Builders of small handling and labelling machines need a compact servo motor for their level axes, run from a servo drive in the cabinet. It must fit the face that these machines already have, run smoothly at low speed, and stand dust and water spray. Some motors bolt to gearboxes with oil at the input. Nothing has to be held without current. Motors stand side by side, with free space only above them.

**Fixed faces.** The flange is 40 mm square. The plate has a 30 H7 recess, 3 deep, and four M4 threads on a 46 mm circle, one at each corner; the screws are driven from behind the motor. The shaft is 8 h6 and 25 long, with a 3 x 3 x 16 key, a 10 mm shoulder 20 from the tip, and an M3 end thread. Extension cables end in Mini-Universal Mate-N-Lok connectors: four ways for power, nine for feedback. The drive supplies 5 V and reads three differential pairs, which first carry identity and commutation state.

The maker builds motors and drives. It has presses, foundry, moulding, machining, winding, welding and electronics lines, and the usual suppliers of forgings, profiles, sintered parts, bearings, magnets, rubber and cable.

| Target | Value |
|---|---|
| Yearly volume | 20,000 |
| Continuous output | 100 W, 0.32 N m at 3000 rpm, on a 200 x 200 x 6 aluminium plate in 40 °C air |
| Peak torque, top speed | 0.96 N m, 5000 rpm |
| Drive supply | 230 V |
| Shaft load | 78 N across, 20 mm from the mounting face; 39 N along |
| Bearing life under that load | 20,000 h at 3000 rpm |
| Length behind the mounting face | 115 mm at most |
| Height above the axis | 36 mm at most |
| Pitch between motors | 45 mm |
| Mass | 0.6 kg at most |
| Feedback | 2500 counts a channel, index; error 0.2° at most |
| Body protection | IP65 |
| Leads | 250 mm or more; withstand a 50 N pull |
| Factory cost | 45 euros |

# The design

**What the shaft load does to the bearings**

The 78 N acts 20 mm ahead of the mounting face. I put the front bearing's middle 6.7 behind that face and the rear one's 67.4 behind it, so the span is 60.7. The rear bearing takes 78 × 26.7 / 60.7 = 34 N and the front one 112 N.

The shaft is C45. At the inner end of the output keyway the moment is 78 × 12.5 = 975 N mm. The cut section has a modulus of about 36 mm³, so the stress is 27 MPa. C45 stands over 200 in reversed bending; even tripled at the notch, the stress is 81.

**Four corners, two jobs**

A 40 mm square round a 36 mm stator leaves 2 mm of wall at the flats. Only the corners can hold screws along the axis. Using all four M4 threads would need a groove for the screw and its driver in every corner, and the casing would have nowhere to be screwed together. I use two M4 on one diagonal and keep the other solid for M2.5 casing screws.

Two are enough. Shaft load and weight tilt the motor with about 1.8 N m. Over the 26 mm from the screws' diagonal to the solid corner, that is 70 N, or 109 with the load along the shaft, shared by two M4 that each stand 5 kN in class 8.8. The grooves have a radius of 3.65, which clears a 7 mm screw head.

**A straight tube between two castings**

A die-cast housing with its flange in one piece saves a joint. But 1° of draft over 59.6 mm takes 1 mm from a 2 mm wall. An extrusion in 6063 needs no draft and brings its grooves with it. It is sawn, bored and tapped.

The flange, rear shield and encoder cover hold steps, bosses and pockets, so they are die-cast in A380 and machined only at seats and holes. Milling them from bar would cut most of the block away, which the 45 euro aim doesn't allow at 20,000 a year. A dowel at each joint clocks the pieces.

**Torque from a 36 mm stator**

The stack is 35 long with a bore of 19.6. The rated torque asks for 0.32 / (2π × 0.0098² × 0.035) = 15 kPa of shear in the gap, which magnets and a full slot can give.

I choose twelve slots and ten poles, with one coil on each tooth. Nine slots and six poles would need fewer coils, but would cog 18 times a turn instead of 60, and more strongly. The magnets lie in two rows set 3° apart, half of the 6° cogging period.

A closed stator wound by needle is the usual way. Here two finished coils leave less than 0.8 mm between them, so a needle has no lane. Each lamination is therefore a chain of twelve teeth, lanced at the yoke and hinged at the rim. The stack is opened flat, wound and rolled shut.

Each coil has 84 turns of 0.265 wire, and four in series make a phase. Resistance is 0.0172 × 30.8 / 0.055 = 9.6 ohm. I estimate 0.37 N m an ampere cold and 0.34 hot, still to be tested. That means 0.94 A rated and 2.8 A peak. At 5000 rpm the winding gives back 0.37 / √3 × 524 = 112 V, well below the 230 V supply.

The stator is shrunk into the hot housing with 0.07 of interference. At 100 °C, aluminium outgrows steel by about 0.033 on 36 mm, so roughly half the fit remains.

**Keeping the magnets on**

Twenty neodymium tiles are bonded to the core. At 5000 rpm each pulls with 0.00097 × 0.0082 × 524² = 2.2 N, and peak torque adds 7 N of shear. That is about 0.1 MPa over 17.5 × 4.1; structural glue holds several. A 0.15 stainless sleeve keeps a cracked tile out of the 0.3 gap. Brass rings at both ends centre the sleeve and give metal for balancing.

**One fixed bearing, at the encoder**

Between bearings 60.7 apart, aluminium and steel differ by about 0.06 mm over 80 K, so one bearing must float. I fix the rear 626, because the code disc beside it runs only 0.5 from the receiver's mask. The front 6900 floats against a wave washer of 26 N.

The rear bearing then carries 39 + 26 = 65 N along the shaft. Its equivalent load is about 123 N. With a rating of 2.3 kN, (2300 / 123)³ million turns is 36,000 h at 3000 rpm. The front one, rated 2.7 kN at about 120 N, lasts longer.

**Reading the angle**

A magnetic chip on the shaft's end is small and cheap, but its error is several tenths of a degree unless each motor is calibrated. I use an optical disc with 125 slits and a receiver that interpolates by 20, which gives 2500 counts. Disc and hub may each sit 0.005 off centre, which at radius 9.1 is 0.06°.

The price is setting the encoder while it runs. The board shifts in its holes, the hub turns on the shaft, and the frame turns 4° each way. All three are reached from the rear. The frame and hub are made for this: a moulding in PBT-GF30 and a turned aluminium sleeve.

**Leads that leave upwards**

At 45 mm pitch nothing can leave sideways, so both leads come out of caps on top. A lead running straight forward from the encoder's cap would hit the power cap 13 mm ahead. Turned 37.5° aside, it passes that cap with 2 to 3 mm to spare. Both caps are one PA6-GF30 moulding, so one mould serves, which helps the cost.

A crimped ferrule, wider than the cap's window, takes the pull. The phases run unbroken through a rubber grommet to forked terminals on a ring board behind the coils. Earth has its own M3 screw and serrated washer on bare housing. The encoder's nine thin wires also get a clamped backshell at the plug; the power lead gets a shrink sleeve.

**Sealing**

A lip seal in the pilot keeps gearbox oil out. The cover has an O-ring and each cap a gasket and a bush. Liquid gasket seals the two casing joints. Several small threads run through into the casing, so their screws are set in threadlocker.

**Built up on its rotor**

The wound housing is finished first as a group. The shaft, with its core, magnets and front bearing, takes the flange over its output end and then stands in a nest; the housing goes on along a slide.

Pressing the rear bearing takes about π × 6 × 4.6 × 57 MPa × 0.15 = 0.7 kN at 0.005 interference. Held by the casing, that force would cross the front bearing's balls. The nest therefore backs the shaft at its shoulder. The encoder, its cover and cap, and the plugs follow.

For service the cover comes off on four screws, and a loop of slack lets the board be unplugged. The wound stator is not repairable.

**Check against the brief**

- Volume: the tooling suits 20,000 a year.
- Continuous 0.32 N m: to be tested. Copper alone loses 3 × 0.94² × 9.6 = 25 W cold, or 35 W at 120 °C, and I expect the casing near 100 °C. The board socket is rated for 105 °C, which is a thin margin, and the NBR shaft seal for about 100. Unless a heat calculation clears them, they must change to a hotter-rated socket and FKM. A casing that hot burns a hand, so the warning label on the rear carries the hot-surface sign. A sign doesn't stop a touch: where hands can reach the motors, the machine needs a guard that lets air through. With less than 5 mm between motors, it has to stand on the machine and span the row. It is therefore the machine builder's part, outside this model, and the motor's instructions must demand it. This stays open: the builders have yet to be asked.
- Peak torque: to be tested. Top speed: 112 V leaves room for the winding's own drop, which is to be worked out; to be run. Smoothness at low speed: the remaining cogging is to be measured.
- Supply: 230 V is within the plug's 600 V; the winding's insulation is to be tested.
- Shaft load: met, 81 MPa against 200. Bearing life: met for fatigue, 36,000 h at the rear against 20,000; the grease must be chosen and its life near 100 °C worked out.
- Length: met, 100.7 of 115 with the rear label. Height: met, 32.3 of 36. Pitch: met by the body, 40.1 of 45 over the side label; the leads leave aslant and must be bent forward above the motors.
- Mass: met, about 0.5 of 0.6 kg.
- Feedback: 2500 counts and index met; error to be tested, with 0.06° from centring. Identity and commutation at power-up are to be tested with the drive.
- IP65: to be tested. It covers the body only; the plugs are open and need a dry place. Sealing against gearbox oil is also untested.
- Leads: met, about 300 and 330 to the plugs' ends. The 50 N pull is to be tested.
- Fixed faces: met, with a pilot of 29.99 × 2.5, using two of the plate's four M4 threads.
- Cost: not costed; encoder parts and setting time must be priced before release. The extrusion, the castings, the shared cap and the identical backshell halves serve it.

Other trade-offs are that there is no temperature sensor, so overload protection rests with the drive, whose limit must be set from the heat test, and that setting the encoder costs labour on every motor.

design.py (build123d, millimetres) builds the pieces and their assembly, and ends with product, the parts list, where each made piece names the folder of its shop programs. Its other words: bodies: what moves as one, the first standing still; joins: how the copies of a body hold; joints: a tree, each at 0 in the pose drawn; flexible: thin and springy; cables: drawn only; order: each copy with the way it comes from, and how far; show: about six seconds of the product at work; in_place: wound, tied or threaded where it sits; yearly: how many are made in a year; spec: the ratings, loads, sizes and flows of such a product; drives: what moves each axis; tools: tool points with their payload. Part 1 of 2:

FILE: design.py
"""AC servo motor, 100 W, 0.32 N m at 3000 rpm, 40 mm flange, 12 slots and 10 poles, optical encoder, no brake.

The shaft points to +x, the mounting face is x = 0, and the cable caps are on top.
Pieces that lie on the motor's axis are built about their own z, with y up.
"""
import math

from build123d import *


# ---- Casing
FRAME = 40
AXIS_Z = FRAME / 2
CORNER = 3  # cut off each corner
EDGE_R = 0.6
FLANGE_T = 4
HOUSING_L = 59.6
SHIELD_T = 4
COVER_L = 33
GROOVE_LIP = 13.2  # from the axis to the edges of a corner groove
GROOVE_R = 3.65  # clears the head of an M4 socket screw
GROOVED = (135, 315)  # the diagonal with the mounting holes
SOLID = (45, 225)  # the diagonal with the casing screws
FRONT_SCREW_PCD = 46
REAR_SCREW_PCD = 48
DOWEL_AT = (10.6, 17.6)  # clocks flange, shield and cover to the housing
DOWEL_D, DOWEL_FIT, DOWEL_PLAY, DOWEL_OUT, DOWEL_HOLE_DEEP = 2.5, 0.02, 0.1, 3, 3.5
PLATE_DRAFT, CORE_DRAFT, ROOT_R = 1.5, 3, 0.6
LEAD_IN, SMALL_LEAD_IN = 0.4, 0.3
SPIGOT_PLAY = 0.04
SPIGOT_H, SPIGOT_WALL = 2, 1.8
PITCH = {2: 0.4, 2.5: 0.45, 3: 0.5}
CLEAR = {2: 2.3, 2.5: 2.8, 3: 3.3}
DRILL_POINT = 140

# ---- Mounting face: IEC 60072 style frame 40, pilot 30 h7, M4 on a circle of 46
PILOT_D, PILOT_H, PILOT_PLAY = 30, 2.5, 0.01
MOUNT_PCD, MOUNT_D = 46, 4.5
FACE_RECESS = (9.8, 13.2, 0.3)  # inner radius, outer radius, floor
SEAL_D, SEAL_W, SEAL_FIT = 16, 4, 0.2
FLANGE_LIP_D, FLANGE_LIP_T = 12, 1
FLANGE_BOSS_D, FLANGE_BOSS_L, FLANGE_WEB = 26.4, 9.4, 3
FRONT_HEAD_D, FRONT_HEAD_DEEP = 4.8, 2.8

# ---- Bearings: bore, outside, width, inner ring's outside
FRONT_BEARING = (10, 22, 6, 13.8)  # 6900, floating
REAR_BEARING = (6, 19, 6, 10.2)  # 626, fixed: 34 N across and 65 N along, 36,000 h at 3000 rpm
BEARING_FIT, BEARING_PLAY = 0.005, 0.01  # journals k5, seats H7
FRONT_SEAT_D, REAR_SEAT_D = FRONT_BEARING[1] + BEARING_PLAY, REAR_BEARING[1] + BEARING_PLAY
WAVE_OD, WAVE_ID, WAVE_T, WAVE_H, WAVE_PRESS = 21.6, 17, 0.25, 1.2, 0.6  # its height as fitted, and how much higher it is when free: 26 N
CLIP_GROOVE_D, CLIP_SLOT, CLIP_T = 20, 1.1, 1  # DIN 472, 19 x 1
SHIM_ID, SHIM_T = 16, 0.3  # picked to take up the end play; keeps the circlip's lugs off the inner ring

# ---- Housing's inside
STATOR_SEAT_D, FRONT_BORE_D, SEAT_SHOULDER = 36, 35.4, 11.5
CASE_THREAD, CASE_DRILLED = 7.6, 9.2
WIRE_SLOT = (6.6, 3.4)  # across, along
WIRE_SLOT_AT = (-58.55, -0.3)  # x, y
GROMMET_WALL, GROMMET_RIM, GROMMET_DEEP, GROMMET_GRIP = 0.85, 0.4, 2, 0.15
EARTH_AT, EARTH_M, EARTH_L = (-57.5, 6.1), 3, 4  # x, y; thread and length of its screw
TAG_T, TAG_RING_D, TAG_TURN, TAG_RISE = 0.8, 5.5, -32, 35
TAG_BEND, TAG_NECK, TAG_BARREL = 3.2, 1.2, (2.4, 1.4, 3.8)  # from the screw to the bend, on to the barrel; the barrel's outside, inside and length
LOCK_WASHER = (6, 3.2, 0.7)  # DIN 6798 A 3.2 as tightened, its teeth of 0.4 lapping; under the tag, it bites through the aluminium's oxide

# ---- Rear shield's inside, from its front face
SHIELD_BOSS_D, SHIELD_BOSS_H = 23.2, SPIGOT_H
REAR_SEAT_FLOOR = -6.8
CLIP_GROOVE_AT = REAR_SEAT_FLOOR + REAR_BEARING[2] + SHIM_T + CLIP_T - CLIP_SLOT
SHIELD_POCKET_R, SHIELD_POCKET_DEEP = 13.9, 4.8
PLATFORM_H = 4.8
O_RING_ID, O_RING_CORD, O_RING_GROOVE_W = 30.9, 1, 1.4  # a 30 x 1 ring, stretched onto its groove
FRAME_PILOT_D, FRAME_PILOT_PLAY, FRAME_PILOT_L = 16, 0.06, 1.6  # the bore of the bearing's shoulder also centres the encoder
REAR_HEAD_W, REAR_HEAD_DEEP = 5.4, 1.6

# ---- Encoder cover
COVER_FLANGE_T = 5
BARREL_R = 18.5
TOP_PAD_W, SIDE_PAD_W = 23, 10.5
COVER_DRAFT, COVER_EDGE_R, PAD_EDGE_R = 1, 1.2, 1.4
SEAT_STOCK = 0.35  # the top pad is cast so much higher at its rear end, and milled flat for the cap
COVER_SCREW_AT = (17.3, 9.2)
FLUTE_R = 2.2
COVER_BORE_D, COVER_BORE_DEEP = 32.5, PLATFORM_H + 0.4
COVER_ROOM_R, COVER_END_T, COVER_CORE_DRAFT = 15.95, 2, 1.7
COVER_SLOT = (12, 5)  # along, across: passes the encoder's plug; centred under the cap, which so seals either way round
CAP_THREAD, CAP_DRILLED = 4.2, 5.4
LABEL = (21, 22.5, 0.1)
RATING_LABEL = (45, 22, 0.1)  # on the housing's far side

# ---- Cable caps
CAP_L, CAP_W, CAP_H, CAP_EDGE_R = 24, 22, 12.3, 0.25
CAP_WALL, CAP_ROOF, CAP_DRAFT, CAP_ROOM_R = 1.85, 1.5, 1.5, 0.9
CAP_INSET = 1  # from the rear end of the piece that a cap stands on
OUTLET_ANGLE = -37.5
OUTLET_AT = (6.5, -4)  # the middle of the slanted face
OUTLET_Z = 6.3
CAP_SCREW_AT = (9.4, 8.2)
CAP_RECESS = (5.3, 6)
CAP_RECESS_R, CAP_LEDGE = 3, 6.8
GASKET_W, GASKET_T, GASKET_GAP = 1, 1.2, 0.9  # it lies in a rebate of the rim, squeezed by a quarter when the rim meets its seat
CABLE_D = 6
WINDOW_R = 3.9
BUSH_R, BUSH_OUT, BUSH_IN, BUSH_SQUEEZE, BUSH_BORE = 5, 1.5, 1.15, 0.3, 5.6
FERRULE_D, FERRULE_L, FERRULE_CRIMP = 7, 3, 0.3
FERRULE_FLANGE, FERRULE_PLAY = (11.6, 8.8, 0.8), 0.1  # across, high, thick
CAP_RIB_T, CAP_RIB_DRAFT = 1, 0.5  # behind the ferrule's flange
CORE_WIRE_D, SIGNAL_WIRE_D = 1.6, 0.7  # 0.5 mm2 and AWG 28, both for 150 C
BEND_RATIO, BEND_STEP = 3, 20  # least radius of a core, in diameters; degrees between the points of a bend

# ---- Stator
SLOTS, POLES = 12, 10
SHEET, SHEETS = 0.35, 100
STACK = SHEET * SHEETS
SHRINK_FIT = 0.07  # 0.04 of it is left at 100 C, and holds over 50 N m
STATOR_BORE = 19.6
TOOTH_W, SHOE_R, YOKE_R, SLOT_MOUTH, SLOT_R = 2.4, 10.8, 15.7, 1.4, 0.2
HINGE_R, HINGE_L, HINGE_W, LANCE_W = 17.3, 2, 0.6, 0.01  # the yoke is lanced at each slot, up to a window that leaves a strap at the rim: 7 % strain when opened out
TOOTH_NOTCH, PEG_PLAY, PEG_L = (1.4, 1.1), 0.1, 1.5  # width and depth: the winder grips each tooth there, and its insulators' tongues lie in it
LINER_T, LINER_LAP, LINER_GAP, LINER_EAR = 0.15, 2.5, 0.02, 2  # the ears part the end turns of two phases
TOOTH_CAP_H = 2.5  # the liners stand out as far: the creepage from the end turns to the iron
INSULATOR_D, INSULATOR_BORE, INSULATOR_GAP, INSULATOR_DRAFT = 35.2, 19.9, 0.2, 0.6
INSULATOR_LIP_H, INSULATOR_WALL_H, PIN_DECK_H, PIN_POCKET_W = 4.2, 5.3, 4, 1.8
COIL_BUILD = (1.2, 2.45)  # depth of the winding at the shoe and at the yoke: 8.4 mm2 for 84 turns of 0.3 over the enamel, laid in layers
TAIL_R, TAIL_ANGLE, TAIL_WRAP = 16.5, 90 / SLOTS, (1.2, 0.9)  # a coil's ends are wrapped round two pins: outside and height of the wrap
PIN_D, PIN_PLAY, PIN_IN, PIN_OUT = 0.6, 0.05, 2, 0.5  # set in epoxy: a press fit would craze the filled PPS
RING_BOARD = (35, 19, 1)  # outside, inside, thickness
PIN_HOLE_D, PHASE_HOLE_D, PHASE_PAD_R = 0.9, 1.3, 11.7
PHASE_ANGLES = {"W": 67, "V": 90, "U": 113}
FORK_D, FORK_H, FORK_SLOT, FORK_SHANK_D = 2, 2.2, 1, 1.1  # solder terminals that the lead's cores are laid into
SKIRT_BORE, SKIRT_T, SKIRT_L, SKIRT_NOTCH = 35.3, 0.2, 10.6, (6.4, 3.4)  # the stator's collar insulates pins and board from the housing; the notch passes the phases

# ---- Rotor
CORE_D, CORE_SEAT_D, CORE_PLAY = 14.2, 10, 0.03
PIP_W, PIP_H = 0.6, 0.4
TAB_W, TAB_R, CORE_KEYWAY_W, CORE_KEYWAY_R = 1.9, 4.35, 2, 4.2
STAGGER = 3  # half a cogging period
MAGNET_T, MAGNET_EDGE, MAGNET_GAP, GLUE_LINE = 2.1, 0.85, 0.7, 0.05  # ground to +0 / -0.05: 18.53 over the crowns at most
SLEEVE_D, SLEEVE_T, SLEEVE_LAP = 19, 0.15, 1.5  # its bore is 18.7; epoxy fills the gap
BALANCE_D, BALANCE_T, BALANCE_FIT = 18.63, 2, 0.03  # the rings lead the sleeve on and centre it, clear of the magnets

# ---- Shaft: 8 h6 x 25, 20 of it up to the shoulder, with a DIN 6885 key 3 x 3 x 16
SHAFT_D, SHAFT_OUT, TIP_CHAMFER = 8, 25, 1
SHAFT_USABLE, SEAL_LAND_D = 20, 9.98
KEY_W, KEY_L, KEY_FIT, KEYWAY_DEEP, KEY_FROM_TIP = 3, 16, 0.02, 1.8, 1.5
COLLAR_D, REAR_SHOULDER_D, HUB_SEAT_L = 12.5, 8.2, 7
END_THREAD, END_DRILLED, CENTRE_D = 8, 10.5, 3.8
RELIEF_W, RELIEF_DEEP = 1, 0.15  # run-out for the grinding wheel

# ---- Encoder
HUB_D, HUB_PLAY, HUB_WEB = 8.2, 0.01, 2
HUB_FLANGE_D, HUB_FLANGE_T, HUB_L = 10, 1, 11.4
HUB_STEP_D, HUB_STEP_H, HUB_HEAD_D = 7.6, 1.4, 5.8
HUB_SLOT = (1.5, 0.9)  # width and depth: a hollow key of 7 turns and holds the hub there, while the screw's key passes through it
DISC_D, DISC_T, DISC_GAP, DISC_PLAY = 19.8, 0.2, 0.5, 0.1  # the play lets its tracks be centred on the hub's bore within 0.005 before the glue sets
TRACK_R = 7.5  # the middle of the five tracks, where lamp, mask and receiver stand
TRACK_PITCH, TRACK_W, SLIT_L, DISC_SLITS = 0.8, 0.5, 0.8, 125  # the mask's windows are 0.2 wide: 0.45 off, they would first see the next track
INDEX_R, *COMMUTATION_R, SLIT_R = (TRACK_R + k * TRACK_PITCH for k in range(-2, 3))
MASK, RECEIVER = (4.6, 0.3), (6, 0.9)  # side, thickness
BODY_D, BODY_WALL, BODY_BASE, BODY_HOLE_D, MOULD_DRAFT = 30, 1.5, 2, 9, 0.7
BODY_SCREW_R, BODY_SCREW_ANGLES, BODY_SCREW_FLANGE = 12.7, (30, 210), (4.6, 0.3)
TRIM, BODY_WINDOW_W, BOARD_NOTCH_W = 4, 7, 4.2  # the frame turns so far each way in its slots, 20 electrical degrees; room for the screws' heads, and for their key
POST_R, POST_D, POST_HOLE_D, POST_HOLE_DEEP, POST_ANGLES = 12.5, 4.4, 1.8, 6.2, (150, 330)
LAMP_D, LAMP_RIM_D, LAMP_RIM_T, LAMP_H, LAMP_DOME = 5.4, 5.9, 0.6, 5, 1.2  # its parallel beam of 5 covers the tracks' 3.85
LAMP_LIFT, LAMP_PITCH, LAMP_LEAD, LAMP_LEAD_R, LAMP_HOLE_D = 1.5, 2.54, 0.45, 12.3, 0.9
CRADLE_WALL, CRADLE_PLAY, CRADLE_W = 1, 0.1, 4
ENCODER_BOARD, BOARD_HOLE_D, BOARD_BORE = (30, 1.6), 2.6, 7.2  # diameter and thickness; holes in which it is aligned; way for the hub's keys
SOCKET = (11, 4.4, 4.7)  # Molex Pico-Clasp, 9 ways, top entry
SOCKET_Y, SOCKET_WAYS, SOCKET_PITCH, SOCKET_KEY, BOARD_PLUG_HEAD = 9.7, 9, 1, 0.2, 1.5

# ---- Plugs: Mini-Universal Mate-N-Lok
WAY_PITCH, SILO_W, SILO_L, PLUG_L = 4.14, 3.6, 8.9, 23.8
PLUG_NECK, PLUG_HELD = 0.7, 4.6  # the groove that a backshell grips, and its place from the rear
CONTACT_D, CONTACT_FROM, CONTACT_TO = 1.8, 3.5, 21
SHELL_L, SHELL_W, SHELL_H, SHELL_LOW = 25.5, 16.2, 8.3, 6.3
SHELL_SLOPE = (6, 13)
SHELL_WALL, SHELL_DRAFT, SHELL_EDGE_R = 1.4, 1, 0.4
SHELL_SCREW_AT = (18.5, 5.1)
SHELL_SEAT_Z, SHELL_BRIDGE_L, SHELL_GRIP_D = 4.1, 6.4, 6.4
SHELL_RIB_D, SHELL_RIB_W, SHELL_RIBS = 5.6, 1, (16.8, 20.2)  # two ribs bite into the sleeved lead
SHELL_HEAD_D, SHELL_NUT_AF, SHELL_HOLE_D = 4.2, 4.1, 2.2
SLEEVE_OUT, ENCODER_SLEEVE_D, ENCODER_SLEEVE_L = 12, 6.8, 23
POWER_SLEEVE = ((5, 18), (6.9, 14))  # diameter and length, on the cores and on the jacket
LOOSE_CORES = 20.5

# ---- Stations along x
X_SHOULDER = SHAFT_OUT - SHAFT_USABLE
X_HOUSING = -FLANGE_T
X_SHIELD = X_HOUSING - HOUSING_L
X_COVER = X_SHIELD - SHIELD_T
X_REAR = X_COVER - COVER_L
X_SEAL = PILOT_H - FLANGE_LIP_T
X_WAVE = X_SEAL - SEAL_W
X_FRONT_BEARING = X_WAVE - WAVE_H
X_COLLAR = X_FRONT_BEARING - FRONT_BEARING[2]
X_STACK = X_HOUSING - SEAT_SHOULDER
X_STACK_END = X_STACK - STACK
X_CORE_SEAT = X_STACK + BALANCE_T
X_CORE_SEAT_END = X_STACK_END - BALANCE_T - 2 * LEAD_IN
X_RING_BOARD = X_STACK_END - INSULATOR_WALL_H
X_HUB = X_SHIELD + REAR_SEAT_FLOOR
X_REAR_BEARING = X_HUB + REAR_BEARING[2]
X_SHAFT_END = X_HUB - HUB_SEAT_L
X_BODY = X_COVER - PLATFORM_H
X_DISC = X_HUB - HUB_L
X_MASK = X_DISC - DISC_T - DISC_GAP
X_ENCODER_BOARD = X_MASK - MASK[1] - RECEIVER[1]
BODY_H = X_BODY - X_ENCODER_BOARD
HUB_BORE_DEEP = HUB_SEAT_L + 0.5
CAP_X = {"encoder": X_REAR + CAP_INSET + CAP_L / 2, "power": X_SHIELD + CAP_INSET + CAP_L / 2}
FERRULE_IN = CAP_WALL + BUSH_IN
JACKET_IN = FERRULE_IN + FERRULE_L

BOTTOM = (Align.CENTER, Align.CENTER, Align.MIN)
TOP = (Align.CENTER, Align.CENTER, Align.MAX)


def polar(radius, angle):
    return radius * math.cos(math.radians(angle)), radius * math.sin(math.radians(angle))


def lean(height, angle):
    return height * math.tan(math.radians(angle))


FRONT_SCREWS = [polar(FRONT_SCREW_PCD / 2, a) for a in SOLID]
REAR_SCREWS = [polar(REAR_SCREW_PCD / 2, a) for a in SOLID]
MOUNT_HOLES = [polar(MOUNT_PCD / 2, a) for a in GROOVED]
COVER_SCREWS = [(i * COVER_SCREW_AT[0], j * COVER_SCREW_AT[1]) for i, j in ((1, 1), (-1, 1), (-1, -1), (1, -1))]
CAP_SCREWS = [(i * CAP_SCREW_AT[0], i * CAP_SCREW_AT[1]) for i in (-1, 1)]
BODY_SCREWS = [polar(BODY_SCREW_R, a) for a in BODY_SCREW_ANGLES]
POSTS = [polar(POST_R, a) for a in POST_ANGLES]
TAILS = [polar(TAIL_R, TAIL_ANGLE * (2 * k - 1)) for k in range(2 * SLOTS)]
LAMP_LEADS = [(i * LAMP_PITCH / 2, -LAMP_LEAD_R) for i in (-1, 1)]


def section(*points):
    """Half the section of a round feature, as (radius, z), or (radius, z, fillet) at a rounded corner."""
    with BuildSketch(Plane.XZ) as half:
        Polygon(*[p[:2] for p in points], align=None)
        for r, z, radius in (p for p in points if len(p) == 3):
            fillet(half.vertices().sort_by_distance((r, z))[0], radius)
    return half.sketch


def tapped_hole(size, thread, drilled=None):
    """A tapped hole from z = 0 down; without a drilled depth it runs through."""
    core = (size - PITCH[size]) / 2
    end = [(core, -thread), (core, -drilled), (0, -drilled - lean(core, 90 - DRILL_POINT / 2))] if drilled else [(0, -thread)]
    with BuildPart() as hole:
        revolve(section((0, 0), (size / 2, 0), (size / 2, -thread), *end), Axis.Z)
    return hole.part


def casing_outline(grooved=()):
    with BuildSketch() as outline:
        Rectangle(FRAME, FRAME)
        chamfer(outline.vertices(), CORNER)
        for angle in grooved:
            with Locations(polar(MOUNT_PCD / 2, angle)):
                Circle(GROOVE_R, mode=Mode.SUBTRACT)
            with Locations(polar((GROOVE_LIP + FRAME / 2) * math.sqrt(2), angle)):
                with Locations(Rotation(0, 0, angle - 45)):
                    RectangleRounded(FRAME, FRAME, GROOVE_R, mode=Mode.SUBTRACT)
        fillet([v for v in outline.vertices() if max(abs(v.X), abs(v.Y)) > FRAME / 2 - 0.01], EDGE_R)
    return outline.sketch


# ---- Casing


def make_front_flange():
    pilot, spigot, boss = (PILOT_D - PILOT_PLAY) / 2, (FRONT_BORE_D - SPIGOT_PLAY) / 2, FLANGE_BOSS_D / 2
    seat, seal, lip, c = FRONT_SEAT_D / 2, SEAL_D / 2, FLANGE_LIP_D / 2, LEAD_IN
    rim, inside = -FLANGE_T - SPIGOT_H, spigot - SPIGOT_WALL
    inner, outer, floor = FACE_RECESS
    with BuildPart() as flange:
        extrude(Plane.XY.offset(-FLANGE_T) * casing_outline(), FLANGE_T, taper=PLATE_DRAFT)
        revolve(section((0, 0), (pilot, 0), (pilot, PILOT_H - c), (pilot - c, PILOT_H), (0, PILOT_H)), Axis.Z)  # pilot
        revolve(section((0, -FLANGE_T), (spigot, -FLANGE_T), (spigot, rim + c), (spigot - c, rim), (0, rim)), Axis.Z)  # spigot
        revolve(section((0, -FLANGE_WEB), (boss, -FLANGE_WEB), (boss - lean(FLANGE_BOSS_L - FLANGE_WEB, CORE_DRAFT), -FLANGE_BOSS_L), (0, -FLANGE_BOSS_L)), Axis.Z)  # bearing boss
        revolve(section((boss - lean(-rim - FLANGE_WEB, CORE_DRAFT), rim), (inside, rim), (inside - lean(-rim - FLANGE_WEB, CORE_DRAFT), -FLANGE_WEB, ROOT_R), (boss, -FLANGE_WEB, ROOT_R)), Axis.Z, mode=Mode.SUBTRACT)
        slope = lean(PILOT_H - floor, 2 * CORE_DRAFT)
        revolve(section((inner, PILOT_H), (inner + slope, floor, ROOT_R), (outer - slope, floor, ROOT_R), (outer, PILOT_H)), Axis.Z, mode=Mode.SUBTRACT)  # cores the pilot out
        revolve(section((0, PILOT_H), (lip, PILOT_H), (lip, X_SEAL), (seal, X_SEAL), (seal, X_WAVE + c), (seal + c, X_WAVE), (seat, X_WAVE),
                        (seat, c - FLANGE_BOSS_L), (seat + c, -FLANGE_BOSS_L), (0, -FLANGE_BOSS_L)), Axis.Z, mode=Mode.SUBTRACT)  # seal and bearing seats
        with Locations(*MOUNT_HOLES):
            Hole(MOUNT_D / 2)
        with Locations(*FRONT_SCREWS):
            CounterBoreHole(CLEAR[2.5] / 2, FRONT_HEAD_D / 2, FRONT_HEAD_DEEP)
        with Locations(DOWEL_AT):
            Hole((DOWEL_D - DOWEL_FIT) / 2)
    return flange.part


def make_housing():
    front, seat, c = FRONT_BORE_D / 2, STATOR_SEAT_D / 2, LEAD_IN
    top = Plane((0, FRAME / 2, -X_HOUSING), x_dir=(0, 0, 1), z_dir=(0, 1, 0))  # its x and y are the motor's
    with BuildPart() as housing:
        extrude(casing_outline(GROOVED), -HOUSING_L)
        revolve(section((0, 0), (front + c, 0), (front, -c), (front, -SEAT_SHOULDER), (seat, -SEAT_SHOULDER), (seat, c - HOUSING_L), (seat + c, -HOUSING_L), (0, -HOUSING_L)), Axis.Z, mode=Mode.SUBTRACT)
        for z, flip, screws in ((0, 0, FRONT_SCREWS), (-HOUSING_L, 180, REAR_SCREWS)):
            with Locations(*[Location((x, y, z), (flip, 0, 0)) for x, y in screws]):
                add(tapped_hole(2.5, CASE_THREAD, CASE_DRILLED), mode=Mode.SUBTRACT)
            with Locations(Location((*DOWEL_AT, z), (flip, 0, 0))):
                Cylinder((DOWEL_D + DOWEL_PLAY) / 2, DOWEL_HOLE_DEEP, align=TOP, mode=Mode.SUBTRACT)
        with BuildSketch(top):
            with Locations(WIRE_SLOT_AT):
                SlotOverall(*WIRE_SLOT, rotation=90)
        extrude(amount=-FRAME / 4, mode=Mode.SUBTRACT)  # way for the phases
        with Locations(top):
            with Locations(*[(CAP_X["power"] + x, y) for x, y in CAP_SCREWS]):
                add(tapped_hole(2, FRAME / 4), mode=Mode.SUBTRACT)
            with Locations(EARTH_AT):
                add(tapped_hole(EARTH_M, FRAME / 4), mode=Mode.SUBTRACT)
    return housing.part


def head_pockets():
    """The open corner pockets that take the heads of the rear casing screws."""
    with BuildSketch() as pockets:
        for angle in SOLID:
            with Locations(polar(REAR_SCREW_PCD / 2 + REAR_HEAD_W / 2, angle)):
                SlotCenterToCenter(REAR_HEAD_W, REAR_HEAD_W, rotation=angle)
    return pockets.sketch


def shield_pocket():
    """The lower part of the pocket round the bearing's boss, from its outer wall inward."""
    inside, knee = (STATOR_SEAT_D - SPIGOT_PLAY) / 2 - SPIGOT_WALL, SHIELD_POCKET_DEEP / 2
    return [(inside - lean(SPIGOT_H, CORE_DRAFT), 0), (SHIELD_POCKET_R + lean(knee, CORE_DRAFT), -knee), (SHIELD_POCKET_R, -SHIELD_POCKET_DEEP, ROOT_R), (SHIELD_BOSS_D / 2, -SHIELD_POCKET_DEEP, ROOT_R)]


def make_rear_shield():
    spigot, platform, boss = (STATOR_SEAT_D - SPIGOT_PLAY) / 2, (COVER_BORE_D - 2 * SPIGOT_PLAY) / 2, SHIELD_BOSS_D / 2
    seat, pilot, c = REAR_SEAT_D / 2, FRAME_PILOT_D / 2, LEAD_IN
    back, inside = -SHIELD_T - PLATFORM_H, spigot - SPIGOT_WALL
    with BuildPart() as shield:
        extrude(casing_outline(GROOVED), -SHIELD_T, taper=PLATE_DRAFT)
        revolve(section((0, 0), (spigot, 0), (spigot, SPIGOT_H - c), (spigot - c, SPIGOT_H), (0, SPIGOT_H)), Axis.Z)  # spigot for the housing
        revolve(section((0, -SHIELD_T), (platform, -SHIELD_T), (platform, back + c), (platform - c, back), (0, back)), Axis.Z)  # spigot for the cover
        revolve(section((boss - lean(SHIELD_BOSS_H + SHIELD_POCKET_DEEP, CORE_DRAFT), SHIELD_BOSS_H), (inside, SPIGOT_H), *shield_pocket()), Axis.Z, mode=Mode.SUBTRACT)  # leaves the bearing's boss
        revolve(section((0, SHIELD_BOSS_H), (seat + c, SHIELD_BOSS_H), (seat, SHIELD_BOSS_H - c), (seat, REAR_SEAT_FLOOR), (pilot, REAR_SEAT_FLOOR),
                        (pilot, back + c), (pilot + c, back), (0, back)), Axis.Z, mode=Mode.SUBTRACT)  # bearing seat, encoder pilot
        with Locations((0, 0, CLIP_GROOVE_AT)):
            Cylinder(CLIP_GROOVE_D / 2, CLIP_SLOT, align=BOTTOM, mode=Mode.SUBTRACT)
        with BuildSketch(Plane.XZ):
            with Locations((O_RING_ID / 2, -SHIELD_T - LEAD_IN)):
                Rectangle(O_RING_CORD, O_RING_GROOVE_W, align=(Align.MIN, Align.MAX))
        revolve(axis=Axis.Z, mode=Mode.SUBTRACT)
        extrude(Plane.XY.offset(-SHIELD_T) * head_pockets(), REAR_HEAD_DEEP, dir=(0, 0, 1), mode=Mode.SUBTRACT)
        with Locations(*REAR_SCREWS):
            Hole(CLEAR[2.5] / 2)
        with Locations(DOWEL_AT):
            Hole((DOWEL_D - DOWEL_FIT) / 2)
        with Locations(*COVER_SCREWS):
            add(tapped_hole(2, SHIELD_T), mode=Mode.SUBTRACT)
        with Locations(*[(-x, y, ROOT_R - SHIELD_POCKET_DEEP) for x, y in BODY_SCREWS]):
            add(tapped_hole(2, ROOT_R - SHIELD_POCKET_DEEP - back), mode=Mode.SUBTRACT)
    return shield.part


def seat_as_cast(z):
    """The height of the cover's top pad over the axis, before it is milled."""
    return FRAME / 2 + SEAT_STOCK + lean(COVER_L - z, COVER_DRAFT)


def barrel_outline(z):
    """The round barrel with its four pads, as cast, at z from the mouth."""
    less, side = lean(z - COVER_FLANGE_T, COVER_DRAFT), FRAME - 2 * lean(z, COVER_DRAFT)
    with BuildSketch() as outline:
        Circle(BARREL_R - less)
        with Locations((0, -side / 2)):
            RectangleRounded(TOP_PAD_W - 2 * less, side / 2 + seat_as_cast(z), PAD_EDGE_R, align=(Align.CENTER, Align.MIN))
        RectangleRounded(side, SIDE_PAD_W - 2 * less, PAD_EDGE_R)
        fillet([v for v in outline.vertices() if abs(math.hypot(v.X, v.Y) - BARREL_R + less) < 0.001 and min(abs(v.X), abs(v.Y)) > 1], ROOT_R)
    return outline.sketch


def seat_root(z):
    """The top pad where it runs on over the cover's flange."""
    with BuildSketch(Plane.XY.offset(z)) as root:
        with Locations((0, seat_as_cast(z))):
            Rectangle(TOP_PAD_W + 2 * lean(COVER_FLANGE_T - z, COVER_DRAFT), 2 * PAD_EDGE_R, align=(Align.CENTER, Align.MAX))
    return root.sketch


def cover_skin():
    """The outside of the cover as cast, mouth at z = 0."""
    barrel_l = COVER_L - COVER_FLANGE_T
    taper = lean(barrel_l, COVER_DRAFT)
    with BuildPart() as skin:
        loft([Plane.XY.offset(z) * barrel_outline(z) for z in (COVER_FLANGE_T, COVER_L)], ruled=True)
        fillet(skin.edges().group_by(Axis.Z)[-1], COVER_EDGE_R)
        with Locations(*[(x, y, COVER_FLANGE_T) for x, y in COVER_SCREWS]):
            Cone(FLUTE_R, FLUTE_R + taper, barrel_l, align=BOTTOM, mode=Mode.SUBTRACT)  # flutes for the screws
        extrude(casing_outline(GROOVED + SOLID), COVER_FLANGE_T, taper=COVER_DRAFT)
        loft([seat_root(0), seat_root(COVER_FLANGE_T)], ruled=True)
    return skin.part


def cover_room():
    deep = COVER_L - COVER_END_T
    with BuildPart() as room:
        Cone(COVER_ROOM_R, COVER_ROOM_R - lean(deep, COVER_CORE_DRAFT), deep, align=BOTTOM)
        fillet(room.edges().group_by(Axis.Z)[-1], COVER_EDGE_R)
    return room.part


def make_encoder_cover():
    bore, c = COVER_BORE_D / 2, LEAD_IN
    top = Plane((0, FRAME / 2, X_COVER), x_dir=(0, 0, -1), z_dir=(0, 1, 0))  # its x and y are the motor's
    with BuildPart() as cover:
        add(cover_skin())
        split(bisect_by=top, keep=Keep.BOTTOM)  # the cap's seat: flat, and wider than the gasket all along
        add(cover_room(), mode=Mode.SUBTRACT)
        revolve(section((0, 0), (bore + c, 0), (bore, c), (bore, COVER_BORE_DEEP), (0, COVER_BORE_DEEP)), Axis.Z, mode=Mode.SUBTRACT)  # seat of the O-ring
        with Locations(*COVER_SCREWS):
            Cylinder(CLEAR[2] / 2, COVER_FLANGE_T, align=BOTTOM, mode=Mode.SUBTRACT)
        with Locations((-DOWEL_AT[0], DOWEL_AT[1])):
            Cylinder((DOWEL_D + DOWEL_PLAY) / 2, DOWEL_HOLE_DEEP, align=BOTTOM, mode=Mode.SUBTRACT)
        with BuildSketch(top):
            with Locations((CAP_X["encoder"], 0)):
                SlotOverall(*COVER_SLOT)
        extrude(amount=-FRAME / 4, mode=Mode.SUBTRACT)  # way for the encoder's cores
        with Locations(top):
            with Locations(*[(CAP_X["encoder"] + x, y) for x, y in CAP_SCREWS]):
                add(tapped_hole(2, CAP_THREAD, CAP_DRILLED), mode=Mode.SUBTRACT)
    return cover.part


def make_label(length, width, thickness):
    with BuildPart() as label:
        with BuildSketch():
            RectangleRounded(length, width, EDGE_R)
        extrude(amount=thickness)
    return label.part


# ---- Cable caps

OUTLET = Plane((*OUTLET_AT, 0), x_dir=(*polar(1, OUTLET_ANGLE + 90), 0), z_dir=(*polar(1, OUTLET_ANGLE), 0))  # the slanted face, y up, z out


def cap_outline(inset=0.0):
    with BuildSketch() as outline:
        Rectangle(CAP_L - 2 * inset, CAP_W - 2 * inset)
        with Locations(Location(OUTLET_AT, OUTLET_ANGLE)):
            with Locations((-inset, 0)):
                Rectangle(CAP_L, 2 * CAP_L, align=(Align.MIN, Align.CENTER), mode=Mode.SUBTRACT)
        fillet(outline.vertices(), EDGE_R)
    return outline.sketch


def cap_corners(grown=0.0):
    """The two corners that are sunk for the screws."""
    with BuildSketch() as corners:
        with Locations(*[(i * CAP_L / 2, i * CAP_W / 2) for i in (-1, 1)]):
            RectangleRounded(2 * (CAP_RECESS[0] + grown), 2 * (CAP_RECESS[1] + grown), CAP_RECESS_R + grown)
    return corners.sketch


def cap_inside(grown=0.0):
    with BuildSketch() as inside:
        add(cap_outline(CAP_WALL + CAP_ROOM_R))
        add(cap_corners(CAP_ROOF + CAP_ROOM_R), mode=Mode.SUBTRACT)
        offset(amount=CAP_ROOM_R + grown)  # rounds its corners
    return inside.sketch


def arch(radius, splay=0.0):
    """An opening or flange round the cable, down to the cap's rim."""
    with BuildSketch() as shape:
        with BuildLine():
            ThreePointArc((-radius, OUTLET_Z), (0, OUTLET_Z + radius), (radius, OUTLET_Z))
            Polyline((radius, OUTLET_Z), (radius + splay, 0), (-radius - splay, 0), (-radius, OUTLET_Z))
        make_face()
    return shape.sketch


def cap_room():
    """A rib with a notch for the ferrule's barrel crosses it. The flange lies between rib and wall, flat under the roof: the lead can't slide, tilt or turn."""
    deep, rib_at = CAP_H - CAP_ROOF, FERRULE_IN + FERRULE_FLANGE[2] + FERRULE_PLAY
    slope = lean(deep - GASKET_GAP, CAP_RIB_DRAFT)
    with BuildPart() as room:
        extrude(cap_inside(), deep, taper=CAP_DRAFT)
        fillet(room.edges().group_by(Axis.Z)[-1], CAP_ROOM_R / 2)
        with BuildSketch(Plane(OUTLET.origin, x_dir=-OUTLET.z_dir, z_dir=OUTLET.x_dir)):
            Polygon((rib_at, GASKET_GAP), (rib_at + CAP_RIB_T, GASKET_GAP), (rib_at + CAP_RIB_T + slope, deep), (rib_at - slope, deep), align=None)
        extrude(amount=CAP_L, both=True, mode=Mode.SUBTRACT)
        extrude(OUTLET.offset(-FERRULE_IN) * arch(FERRULE_D / 2 + FERRULE_PLAY, lean(OUTLET_Z, CORE_DRAFT)), -FERRULE_L)
        extrude(OUTLET * arch(WINDOW_R, lean(OUTLET_Z, CORE_DRAFT)), -FERRULE_IN)
        extrude(cap_inside(GASKET_W), GASKET_GAP)  # the gasket's rebate
    return room.part


def make_cable_cap():
    with BuildPart() as cap:
        extrude(cap_outline(), CAP_H, taper=CAP_DRAFT)
        fillet(cap.edges().group_by(Axis.Z)[-1], CAP_EDGE_R)
        extrude(Plane.XY.offset(CAP_H) * cap_corners(), CAP_LEDGE - CAP_H, taper=CAP_DRAFT, mode=Mode.SUBTRACT)
        add(cap_room(), mode=Mode.SUBTRACT)
        with Locations(*CAP_SCREWS):
            Hole(CLEAR[2] / 2)
    return cap.part


def make_cap_gasket():
    with BuildPart() as gasket:
        with BuildSketch():
            add(cap_inside(GASKET_W))
            add(cap_inside(), mode=Mode.SUBTRACT)
        extrude(amount=GASKET_T)
    return gasket.part


def make_cable_bush():
    """Its z runs along the cable from the cap's slanted face; its flanges hold it on that wall, and its foot presses on the gasket."""
    tilt = lean(OUTLET_Z, CAP_DRAFT)
    with BuildPart() as bush:
        extrude(arch(WINDOW_R + BUSH_SQUEEZE, lean(OUTLET_Z, CORE_DRAFT)), -FERRULE_IN)
        extrude(Plane.XY.offset(BUSH_OUT) * arch(BUSH_R), -BUSH_OUT - tilt)
        fillet(bush.faces().sort_by(Axis.Z)[-1].edges().filter_by(lambda e: e.center().Y > 0.1), EDGE_R)
        with BuildSketch(Plane.XY.offset(-CAP_WALL - tilt)):
            Rectangle(2 * BUSH_R, OUTLET_Z + CABLE_D / 2, align=(Align.CENTER, Align.MIN))
        extrude(amount=tilt - BUSH_IN)
        with Locations((0, 0, GASKET_W - CAP_WALL)):
            Box(2 * BUSH_R, 2 * GASKET_GAP, FERRULE_IN, align=TOP, mode=Mode.SUBTRACT)
        with Locations((0, OUTLET_Z)):
            Hole(BUSH_BORE / 2)
    return bush.part


def make_wire_grommet():
    """Lines the housing's slot; the rims along its sides lie on the housing at z = 0."""
    length, width = WIRE_SLOT
    with BuildPart() as grommet:
        with BuildSketch():
            RectangleRounded(width + 2 * GROMMET_RIM, length + 2 * GROMMET_GRIP, width / 2 + GROMMET_GRIP)
        extrude(amount=GROMMET_WALL)
        with BuildSketch():
            SlotOverall(length + 2 * GROMMET_GRIP, width + 2 * GROMMET_GRIP, rotation=90)
        extrude(amount=-GROMMET_DEEP)
        with BuildSketch():
            SlotOverall(length - 2 * GROMMET_WALL, width - 2 * GROMMET_WALL, rotation=90)
        extrude(amount=GROMMET_DEEP, both=True, mode=Mode.SUBTRACT)
    return grommet.part


def tube(outside, inside, length):
    with BuildPart() as ring:
        with BuildSketch():
            Circle(outside / 2)
            Circle(inside / 2, mode=Mode.SUBTRACT)
        extrude(amount=length)
    return ring.part


def make_cable_ferrule():
    """As crimped into the jacket. Its flange is half as wide again as the cap's window."""
    across, high, thick = FERRULE_FLANGE
    waist = FERRULE_L / 3
    with BuildPart() as ferrule:
        with BuildSketch():
            RectangleRounded(across, high, EDGE_R)
            Circle(FERRULE_D / 2, mode=Mode.SUBTRACT)
        extrude(amount=thick)
        inner, outer = ([(r, 0), (r, FERRULE_L - waist), (r - FERRULE_CRIMP, FERRULE_L - waist / 2), (r, FERRULE_L)] for r in (CABLE_D / 2, FERRULE_D / 2))
        revolve(section(*inner, *outer[::-1]), Axis.Z)
    return ferrule.part


# ---- Stator


def slot_edge(x, lane=0.0):
    """A point beside the tooth that lies along x, lane short of the slot's middle."""
    return x, lean(x, 180 / SLOTS) - lane / math.cos(math.pi / SLOTS)


def half_slot(inset=0.0, lane=0.0):
    shoe, yoke, flank = SHOE_R + inset, YOKE_R - inset, TOOTH_W / 2 + inset
    with BuildSketch() as half:
        Polygon((shoe, flank), (yoke, flank), slot_edge(yoke, lane), slot_edge(shoe, lane), align=None)
        if not inset:
            fillet(half.vertices().group_by(Axis.Y)[0], SLOT_R)
    return half.sketch


def slot_outline():
    """The slot between the teeth at 0 and 30 degrees, without its mouth."""
    with BuildSketch() as slot:
        add(half_slot())
        mirror(about=Plane.XZ.rotated((0, 0, 180 / SLOTS)))
    return slot.sketch


def along_slot(length, width):
    """A strip from the axis out along the middle of that slot."""
    with BuildSketch() as strip:
        with Locations(Rotation(0, 0, 180 / SLOTS)):
            Rectangle(length, width, align=(Align.MIN, Align.CENTER))
    return strip.sketch


def slot_mouth():
    return along_slot(SHOE_R + TOOTH_W / 2, SLOT_MOUTH)


def toothed_ring(outside, bore):
    with BuildSketch() as ring:
        Circle(outside / 2)
        Circle(bore / 2, mode=Mode.SUBTRACT)
        with PolarLocations(0, SLOTS):
            add([slot_outline(), slot_mouth()], mode=Mode.SUBTRACT)
    return ring.sketch


def tooth_notch(play=0.0):
    width, depth = TOOTH_NOTCH
    with BuildSketch() as notch:
        with Locations((STATOR_SEAT_D / 2 - depth + play / 2, 0)):
            RectangleRounded(depth + SHEET, width - play, SHEET / 2, align=(Align.MIN, Align.CENTER))
    return notch.sketch


def hinge_window():
    with BuildSketch() as window:
        with Locations(polar(HINGE_R, 180 / SLOTS)):
            SlotOverall(HINGE_L, HINGE_W, rotation=90 + 180 / SLOTS)
    return window.sketch


def joint_notch():
    """Stands in the place of the twelfth hinge, and parts the ring there."""
    with BuildSketch() as notch:
        SlotCenterPoint(polar(STATOR_SEAT_D / 2, 180 / SLOTS), polar(HINGE_R, 180 / SLOTS), HINGE_W)
    return notch.sketch


def make_stator_lamination():
    """A chain of twelve teeth, stamped closed, with eleven hinges and one joint. The stack is opened out flat for winding, then rolled shut."""
    with BuildPart() as lamination:
        with BuildSketch():
            add(toothed_ring(STATOR_SEAT_D + SHRINK_FIT, STATOR_BORE))
            with PolarLocations(0, SLOTS):
                add([tooth_notch(), along_slot(HINGE_R, LANCE_W)], mode=Mode.SUBTRACT)
            with PolarLocations(0, SLOTS - 1, 360 / SLOTS, 360 - 360 / SLOTS):
                add(hinge_window(), mode=Mode.SUBTRACT)
            add(joint_notch(), mode=Mode.SUBTRACT)
        extrude(amount=SHEET)
    return lamination.part


def make_slot_liner():
    """Wraps one side of a coil all round: after winding, its two flaps are folded over the turns and lap. z = 0 is the middle of the stack."""
    flap, lap = LINER_GAP + LINER_T, YOKE_R - LINER_LAP
    with BuildPart() as liner:
        with BuildSketch():
            add(half_slot(lane=flap))
            Polygon(slot_edge(lap, flap), slot_edge(YOKE_R, flap), slot_edge(YOKE_R, LINER_GAP), slot_edge(lap, LINER_GAP), align=None)  # the outer flap
            add(half_slot(LINER_T, flap + LINER_T), mode=Mode.SUBTRACT)
        extrude(amount=STACK / 2 + TOOTH_CAP_H, both=True)
        with BuildSketch():
            Polygon(slot_edge(SHOE_R, flap + LINER_T), slot_edge(YOKE_R, flap + LINER_T), slot_edge(YOKE_R, flap), slot_edge(SHOE_R, flap), align=None)
        extrude(amount=STACK / 2 + TOOTH_CAP_H + LINER_EAR, both=True)  # the inner flap with its ears
    return liner.part


def make_end_insulator():
    """Caps one end of the tooth that lies along x."""
    bed = ((SHOE_R, -1, INSULATOR_LIP_H), (SHOE_R, -1, TOOTH_CAP_H), (YOKE_R, 1, TOOTH_CAP_H), (YOKE_R, 1, INSULATOR_WALL_H))
    with BuildSketch() as plan:
        Polygon((INSULATOR_GAP / 2 / math.sin(math.pi / SLOTS), 0), *[(x, side * y) for side in (-1, 1) for x, y in [slot_edge(INSULATOR_D, INSULATOR_GAP / 2)]], align=None)
        add(toothed_ring(INSULATOR_D, INSULATOR_BORE), mode=Mode.INTERSECT)
    with BuildPart() as insulator:
        extrude(plan.sketch, INSULATOR_WALL_H, taper=INSULATOR_DRAFT)
        with BuildSketch(Plane.XZ):  # the turns' bed, between a lip and the wall that carries the board
            Polygon((0, INSULATOR_LIP_H), *[(edge + side * lean(z, INSULATOR_DRAFT), z) for edge, side, z in bed], (0, INSULATOR_WALL_H), align=None)
        extrude(amount=INSULATOR_D, both=True, mode=Mode.SUBTRACT)
        with Locations(*[(x, y, PIN_DECK_H) for x, y in TAILS[:2]]):
            Box(INSULATOR_WALL_H, PIN_POCKET_W, INSULATOR_WALL_H, align=BOTTOM, mode=Mode.SUBTRACT)
            Cylinder((PIN_D + PIN_PLAY) / 2, PIN_IN, align=TOP, mode=Mode.SUBTRACT)
        with BuildSketch():
            add(tooth_notch(PEG_PLAY))
            add(plan.sketch, mode=Mode.INTERSECT)
        extrude(amount=-PEG_L)  # tongue
    return insulator.part


def make_coil():
    """Round the tooth that lies along x; z = 0 is the stack's rear end."""
    # 84 turns as one body, wound left- and right-handed by turns
    width, length, (wrap, wrap_h) = TOOTH_W + 2 * LINER_T, STACK + 2 * TOOTH_CAP_H, TAIL_WRAP
    with BuildPart() as coil:
        for radius, build in zip((SHOE_R + LINER_T, YOKE_R - LINER_T), COIL_BUILD):
            with BuildSketch(Plane.YZ.offset(radius)):
                with Locations((0, -STACK / 2)):
                    RectangleRounded(width + 2 * build, length + 2 * build, build + SLOT_R)
        loft(ruled=True)
        with Locations((0, 0, -STACK / 2)):
            Box(2 * YOKE_R, width, length, mode=Mode.SUBTRACT)
        with BuildSketch(Plane.XY.offset(PIN_DECK_H)):  # start and finish, each led to its pin
            with Locations(*TAILS[:2]):
                Rectangle(wrap, (wrap - PIN_D) / 2, align=(Align.MAX, Align.CENTER))
        extrude(amount=(wrap - PIN_D) / 2)
        with Locations(*[(x, y, PIN_DECK_H) for x, y in TAILS[:2]]):
            Cylinder(wrap / 2, wrap_h, align=BOTTOM)
            Cylinder(PIN_D / 2, wrap_h, align=BOTTOM, mode=Mode.SUBTRACT)
    return coil.part


def make_coil_pin():
    with BuildPart() as pin:
        Cylinder(PIN_D / 2, PIN_IN + INSULATOR_WALL_H - PIN_DECK_H + RING_BOARD[2] + PIN_OUT, align=BOTTOM)
        chamfer(pin.edges().filter_by(GeomType.CIRCLE), PIN_D / 4)
    return pin.part


def make_phase_terminal():
    """Stands on the board at z = 0; its fork is open along y."""
    with BuildPart() as terminal:
        Cylinder(FORK_D / 2, FORK_H, align=BOTTOM)
        Cylinder(FORK_SHANK_D / 2, RING_BOARD[2] + PIN_OUT, align=TOP)
        with Locations((0, 0, FORK_H - FORK_SLOT)):
            Box(FORK_SLOT, FORK_D, FORK_H, align=BOTTOM, mode=Mode.SUBTRACT)
    return terminal.part


def make_stator_collar():
    """A thin tube over the rear insulators and the board."""
    width, depth = SKIRT_NOTCH
    with BuildPart() as collar:
        add(tube(SKIRT_BORE + 2 * SKIRT_T, SKIRT_BORE, SKIRT_L))
        with Locations((-WIRE_SLOT_AT[1], SKIRT_BORE / 2, SKIRT_L)):
            Box(width, width, depth, align=TOP, mode=Mode.SUBTRACT)
    return collar.part


def ring_board_outline():
    with BuildSketch() as outline:
        Circle(RING_BOARD[0] / 2)
        Circle(RING_BOARD[1] / 2, mode=Mode.SUBTRACT)
    return outline.sketch


def make_connection_board():
    with BuildPart() as board:
        extrude(ring_board_outline(), RING_BOARD[2])
        with Locations(*TAILS):
            Hole(PIN_HOLE_D / 2)
        with Locations(*[polar(PHASE_PAD_R, a) for a in PHASE_ANGLES.values()]):
            Hole(PHASE_HOLE_D / 2)
    return board.part


# ---- Rotor


def shaft_steps():
    """Diameter and rear end of each step, from the tip back."""
    return [(SHAFT_D, X_SHOULDER), (SEAL_LAND_D, X_WAVE), (FRONT_BEARING[0] + BEARING_FIT, X_COLLAR), (COLLAR_D, X_CORE_SEAT), (CORE_SEAT_D + BALANCE_FIT, X_CORE_SEAT_END), (REAR_SHOULDER_D, X_REAR_BEARING),
            (REAR_BEARING[0] + BEARING_FIT, X_HUB + LEAD_IN), (REAR_BEARING[0] - HUB_PLAY, X_SHAFT_END)]


def make_shaft():
    """z is the motor's x."""
    with BuildPart() as shaft:
        start = SHAFT_OUT
        for diameter, end in shaft_steps():
            with Locations((0, 0, end)):
                Cylinder(diameter / 2, start - end, align=BOTTOM)
            start = end
        chamfer(shaft.edges().sort_by(Axis.Z)[-1], TIP_CHAMFER)
        for z, size in ((X_SHOULDER, SMALL_LEAD_IN), (X_CORE_SEAT_END, LEAD_IN), (X_SHAFT_END, LEAD_IN)):
            chamfer(max((e for e in shaft.edges().filter_by(GeomType.CIRCLE) if abs(e.center().Z - z) < 0.01), key=lambda e: e.radius), size)
        for diameter, z in ((SHAFT_D, X_SHOULDER), (FRONT_BEARING[0], X_COLLAR), (REAR_BEARING[0], X_REAR_BEARING - RELIEF_W)):
            with Locations((0, 0, z)):
                add(tube(diameter + BEARING_FIT, diameter - 2 * RELIEF_DEEP, RELIEF_W), mode=Mode.SUBTRACT)
        with Locations((0, 0, SHAFT_OUT), Location((0, 0, X_SHAFT_END), (180, 0, 0))):
            add(tapped_hole(3, END_THREAD, END_DRILLED), mode=Mode.SUBTRACT)
            Cone(0, CENTRE_D / 2, CENTRE_D / 2, align=TOP, mode=Mode.SUBTRACT)
        for floor, middle, length, width in keyways():
            with BuildSketch(Plane((0, floor, middle), x_dir=(0, 0, 1), z_dir=(0, 1, 0))):
                SlotOverall(length, width)
            extrude(amount=KEY_W, mode=Mode.SUBTRACT)
    return shaft.part


def keyways():
    """Floor, middle, length and width of the output keyway and of the groove that drives the core."""
    front, rear = X_STACK + CORE_KEYWAY_W / 2, X_CORE_SEAT_END - CORE_KEYWAY_W
    return [(SHAFT_D / 2 - KEYWAY_DEEP, SHAFT_OUT - KEY_FROM_TIP - KEY_L / 2, KEY_L, KEY_W - KEY_FIT), (CORE_KEYWAY_R, (front + rear) / 2, front - rear, CORE_KEYWAY_W)]


def make_rotor_lamination():
    """Its pips stand half the stagger off the tab, so that the second half of the stack is turned over."""
    with BuildPart() as lamination:
        with BuildSketch():
            Circle(CORE_D / 2)
            with PolarLocations(CORE_D / 2, POLES, 90 + STAGGER / 2):
                RectangleRounded(2 * PIP_H, PIP_W, SHEET / 2)
            Circle((CORE_SEAT_D + BALANCE_FIT + CORE_PLAY) / 2, mode=Mode.SUBTRACT)
            with Locations((0, TAB_R)):
                RectangleRounded(TAB_W, TAB_W, SHEET / 2, align=(Align.CENTER, Align.MIN))
        extrude(amount=SHEET)
    return lamination.part

def make_magnet():
    half = 180 / POLES - math.degrees(MAGNET_GAP / CORE_D)
    inner = CORE_D / 2 + GLUE_LINE
    edge = inner + MAGNET_EDGE
    with BuildPart() as magnet:
        with BuildSketch():
            with BuildLine():
                ThreePointArc(polar(inner, -half), (inner, 0), polar(inner, half))
                Line(polar(inner, half), polar(edge, half))
                ThreePointArc(polar(edge, half), (inner + MAGNET_T, 0), polar(edge, -half))
                Line(polar(edge, -half), polar(inner, -half))
            make_face()
        extrude(amount=STACK / 2)
    return magnet.part


def make_magnet_sleeve():
    return tube(SLEEVE_D, SLEEVE_D - 2 * SLEEVE_T, STACK + 2 * SLEEVE_LAP)


def make_balance_ring():
    with BuildPart() as ring:
        add(tube(BALANCE_D, CORE_SEAT_D, BALANCE_T))
        chamfer(ring.edges().filter_by(GeomType.CIRCLE), SMALL_LEAD_IN)
    return ring.part


# ---- Encoder


def make_encoder_hub():
    """From the face that clamps the rear bearing's inner ring."""
    bore, nose, flange, step, c = REAR_BEARING[0] / 2, HUB_D / 2, HUB_FLANGE_D / 2, HUB_STEP_D / 2, SMALL_LEAD_IN
    seat, end = HUB_BORE_DEEP + HUB_WEB, HUB_L + HUB_STEP_H
    with BuildPart() as hub:
        revolve(section((bore + c, 0), (nose, 0), (nose, HUB_L - HUB_FLANGE_T), (flange, HUB_L - HUB_FLANGE_T), (flange, HUB_L), (step, HUB_L), (step, end), (HUB_HEAD_D / 2, end),
                        (HUB_HEAD_D / 2, seat), (CLEAR[3] / 2, seat), (CLEAR[3] / 2, HUB_BORE_DEEP), (bore, HUB_BORE_DEEP), (bore, c)), Axis.Z)
        with Locations((0, 0, end)):
            Box(HUB_FLANGE_D, *HUB_SLOT, align=TOP, mode=Mode.SUBTRACT)
    return hub.part


def ring_sector(radius, width, start, span):
    with BuildSketch() as sector:
        with BuildLine():
            inner, outer = (CenterArc((0, 0), radius + side * width / 2, start, span) for side in (-1, 1))
            Line(inner @ 0, outer @ 0)
            Line(inner @ 1, outer @ 1)
        make_face()
    return sector.sketch


def make_code_disc():
    """An edge of U lies at the index."""
    slit = math.pi * SLIT_R / DISC_SLITS
    with BuildPart() as disc:
        with BuildSketch():
            Circle(DISC_D / 2)
            Circle((HUB_STEP_D + DISC_PLAY) / 2, mode=Mode.SUBTRACT)
            with PolarLocations(SLIT_R, DISC_SLITS, -90):
                Rectangle(SLIT_L, slit, mode=Mode.SUBTRACT)  # position
            with Locations((0, -INDEX_R)):
                Rectangle(slit, TRACK_W, mode=Mode.SUBTRACT)  # index
            for phase, radius in enumerate(COMMUTATION_R):
                with PolarLocations(0, POLES // 2, phase * 240 / POLES):
                    add(ring_sector(radius, TRACK_W, -90, 360 / POLES), mode=Mode.SUBTRACT)  # U, V, W
        extrude(amount=DISC_T)
    return disc.part


def make_encoder_frame():
    """Its base lies on the rear shield at z = 0; the board closes its mouth."""
    outer, slope, deep = BODY_D / 2, lean(BODY_H, MOULD_DRAFT), BODY_H - BODY_BASE
    pilot, c = (FRAME_PILOT_D - FRAME_PILOT_PLAY) / 2, LEAD_IN
    with BuildPart() as frame:
        revolve(section((BODY_HOLE_D / 2, 0), (BODY_HOLE_D / 2, BODY_BASE), (outer - BODY_WALL - 2 * slope, BODY_BASE), (outer - BODY_WALL - slope, BODY_H), (outer - slope, BODY_H), (outer, 0),
                        (pilot, 0), (pilot, c - FRAME_PILOT_L), (pilot - c, -FRAME_PILOT_L), (pilot - BODY_WALL, -FRAME_PILOT_L), (pilot - BODY_WALL, 0)), Axis.Z)
        with BuildSketch(Plane.XY.offset(BODY_BASE)):
            with PolarLocations(outer, 2, BODY_SCREW_ANGLES[0]):
                Rectangle(BODY_WINDOW_W, BODY_WINDOW_W)
        extrude(amount=deep, taper=-MOULD_DRAFT, mode=Mode.SUBTRACT)  # opens the wall at the screws
        with BuildSketch():
            for angle in BODY_SCREW_ANGLES:
                SlotArc(Edge.make_circle(BODY_SCREW_R, start_angle=angle - TRIM, end_angle=angle + TRIM), CLEAR[2])
        extrude(amount=BODY_BASE, mode=Mode.SUBTRACT)  # slots to trim the commutation
        with Locations(*[(x, y, BODY_BASE) for x, y in POSTS]):
            Cone(POST_D / 2 + slope, POST_D / 2, deep, align=BOTTOM)
        with Locations(*[(x, y, BODY_H) for x, y in POSTS]):
            Cone(POST_HOLE_D / 2 - 0.06, POST_HOLE_D / 2, POST_HOLE_DEEP, align=TOP, mode=Mode.SUBTRACT)
        with Locations(*POSTS):
            Cone(POST_D / 3, POST_D / 3 - slope, BODY_H - POST_HOLE_DEEP - BODY_WALL, align=BOTTOM, mode=Mode.SUBTRACT)  # cores the posts out
        with BuildSketch(Plane.XY.offset(BODY_BASE)):  # the lamp's cradle: two cheeks, open toward the hub and toward its leads
            with Locations((0, -TRACK_R)):
                Circle((LAMP_RIM_D + CRADLE_PLAY) / 2 + CRADLE_WALL)
                Circle((LAMP_RIM_D + CRADLE_PLAY) / 2, mode=Mode.SUBTRACT)
                Rectangle(BODY_D, CRADLE_W, mode=Mode.INTERSECT)
        extrude(amount=LAMP_LIFT + 2 * LAMP_RIM_T)
        with Locations((0, -TRACK_R, BODY_BASE)):
            Box(LAMP_PITCH - 2 * LAMP_LEAD, LAMP_D, LAMP_LIFT, align=BOTTOM)  # it stands on this rib
    return frame.part


def make_lamp():
    """An infrared point source under a collimating lens, with its leads formed out and up to the board; z = 0 is under its rim."""
    reach, drop = LAMP_LEAD_R - TRACK_R, LAMP_LIFT - LAMP_LEAD
    with BuildPart() as lamp:
        with BuildSketch(Plane.XZ):
            with BuildLine():
                Polyline((0, LAMP_H), (0, 0), (LAMP_RIM_D / 2, 0), (LAMP_RIM_D / 2, LAMP_RIM_T), (LAMP_D / 2, LAMP_RIM_T), (LAMP_D / 2, LAMP_H - LAMP_DOME))
                TangentArc((0, LAMP_H), (LAMP_D / 2, LAMP_H - LAMP_DOME), tangent=(1, 0))
            make_face()
        revolve(axis=Axis.Z)
        for x, _ in LAMP_LEADS:
            with Locations((x, 0, -drop)):
                Box(LAMP_LEAD, LAMP_LEAD, drop, align=BOTTOM)
            with Locations((x, -reach / 2, -drop)):
                Box(LAMP_LEAD, reach, LAMP_LEAD, align=BOTTOM)
            with Locations((x, -reach, -drop)):
                Box(LAMP_LEAD, LAMP_LEAD, BODY_H - BODY_BASE + ENCODER_BOARD[1], align=BOTTOM)
    return lamp.part


def encoder_board_outline():
    """Its bore and two notches let keys reach the hub and the frame's screws while the encoder works."""
    with BuildSketch() as outline:
        Circle(ENCODER_BOARD[0] / 2)
        Circle(BOARD_BORE / 2, mode=Mode.SUBTRACT)
        with PolarLocations(BODY_SCREW_R + BOARD_NOTCH_W / 2, 2, BODY_SCREW_ANGLES[0]):
            SlotCenterToCenter(BOARD_NOTCH_W, BOARD_NOTCH_W, mode=Mode.SUBTRACT)
    return outline.sketch


def make_encoder_board():
    with BuildPart() as board:
        extrude(encoder_board_outline(), ENCODER_BOARD[1])
        with Locations(*POSTS):
            Hole(BOARD_HOLE_D / 2)
        with Locations(*LAMP_LEADS):
            Hole(LAMP_HOLE_D / 2)
    return board.part


def make_receiver():
    with BuildPart() as receiver:
        Box(RECEIVER[0], RECEIVER[0], RECEIVER[1], align=BOTTOM)
    return receiver.part


def make_mask():
    with BuildPart() as mask:
        Box(MASK[0], MASK[0], MASK[1], align=BOTTOM)
    return mask.part


def make_board_socket():
    length, width, height = SOCKET
    with BuildPart() as socket:
        Box(length, width, height, align=BOTTOM)
        with Locations((0, SOCKET_KEY, 1)):
            Box(length - 1, width - 1, height, align=BOTTOM, mode=Mode.SUBTRACT)
    return socket.part


def make_board_plug():
    length, width, height = SOCKET
    with BuildPart() as plug:
        Box(length - 1, width - 0.96, height - 1, align=BOTTOM)
        with Locations((0, 0, height - 1)):
            Box(length - 1, width - 0.1, BOARD_PLUG_HEAD, align=BOTTOM)
        with Locations((0, 0, height - 1 + BOARD_PLUG_HEAD)):
            with GridLocations(SOCKET_PITCH, 1, SOCKET_WAYS, 1):
                Box(0.8, 1.2, 2, align=TOP, mode=Mode.SUBTRACT)
    return plug.part


# ---- Plugs: x runs from the mating end toward the cable, the latch is on +z


def plug_side(rows):
    return round((rows - 1) * WAY_PITCH + 5.6, 1)


def ways(rows):
    return [((i - (rows - 1) / 2) * WAY_PITCH, (j - (rows - 1) / 2) * WAY_PITCH) for j in range(rows) for i in range(rows)]
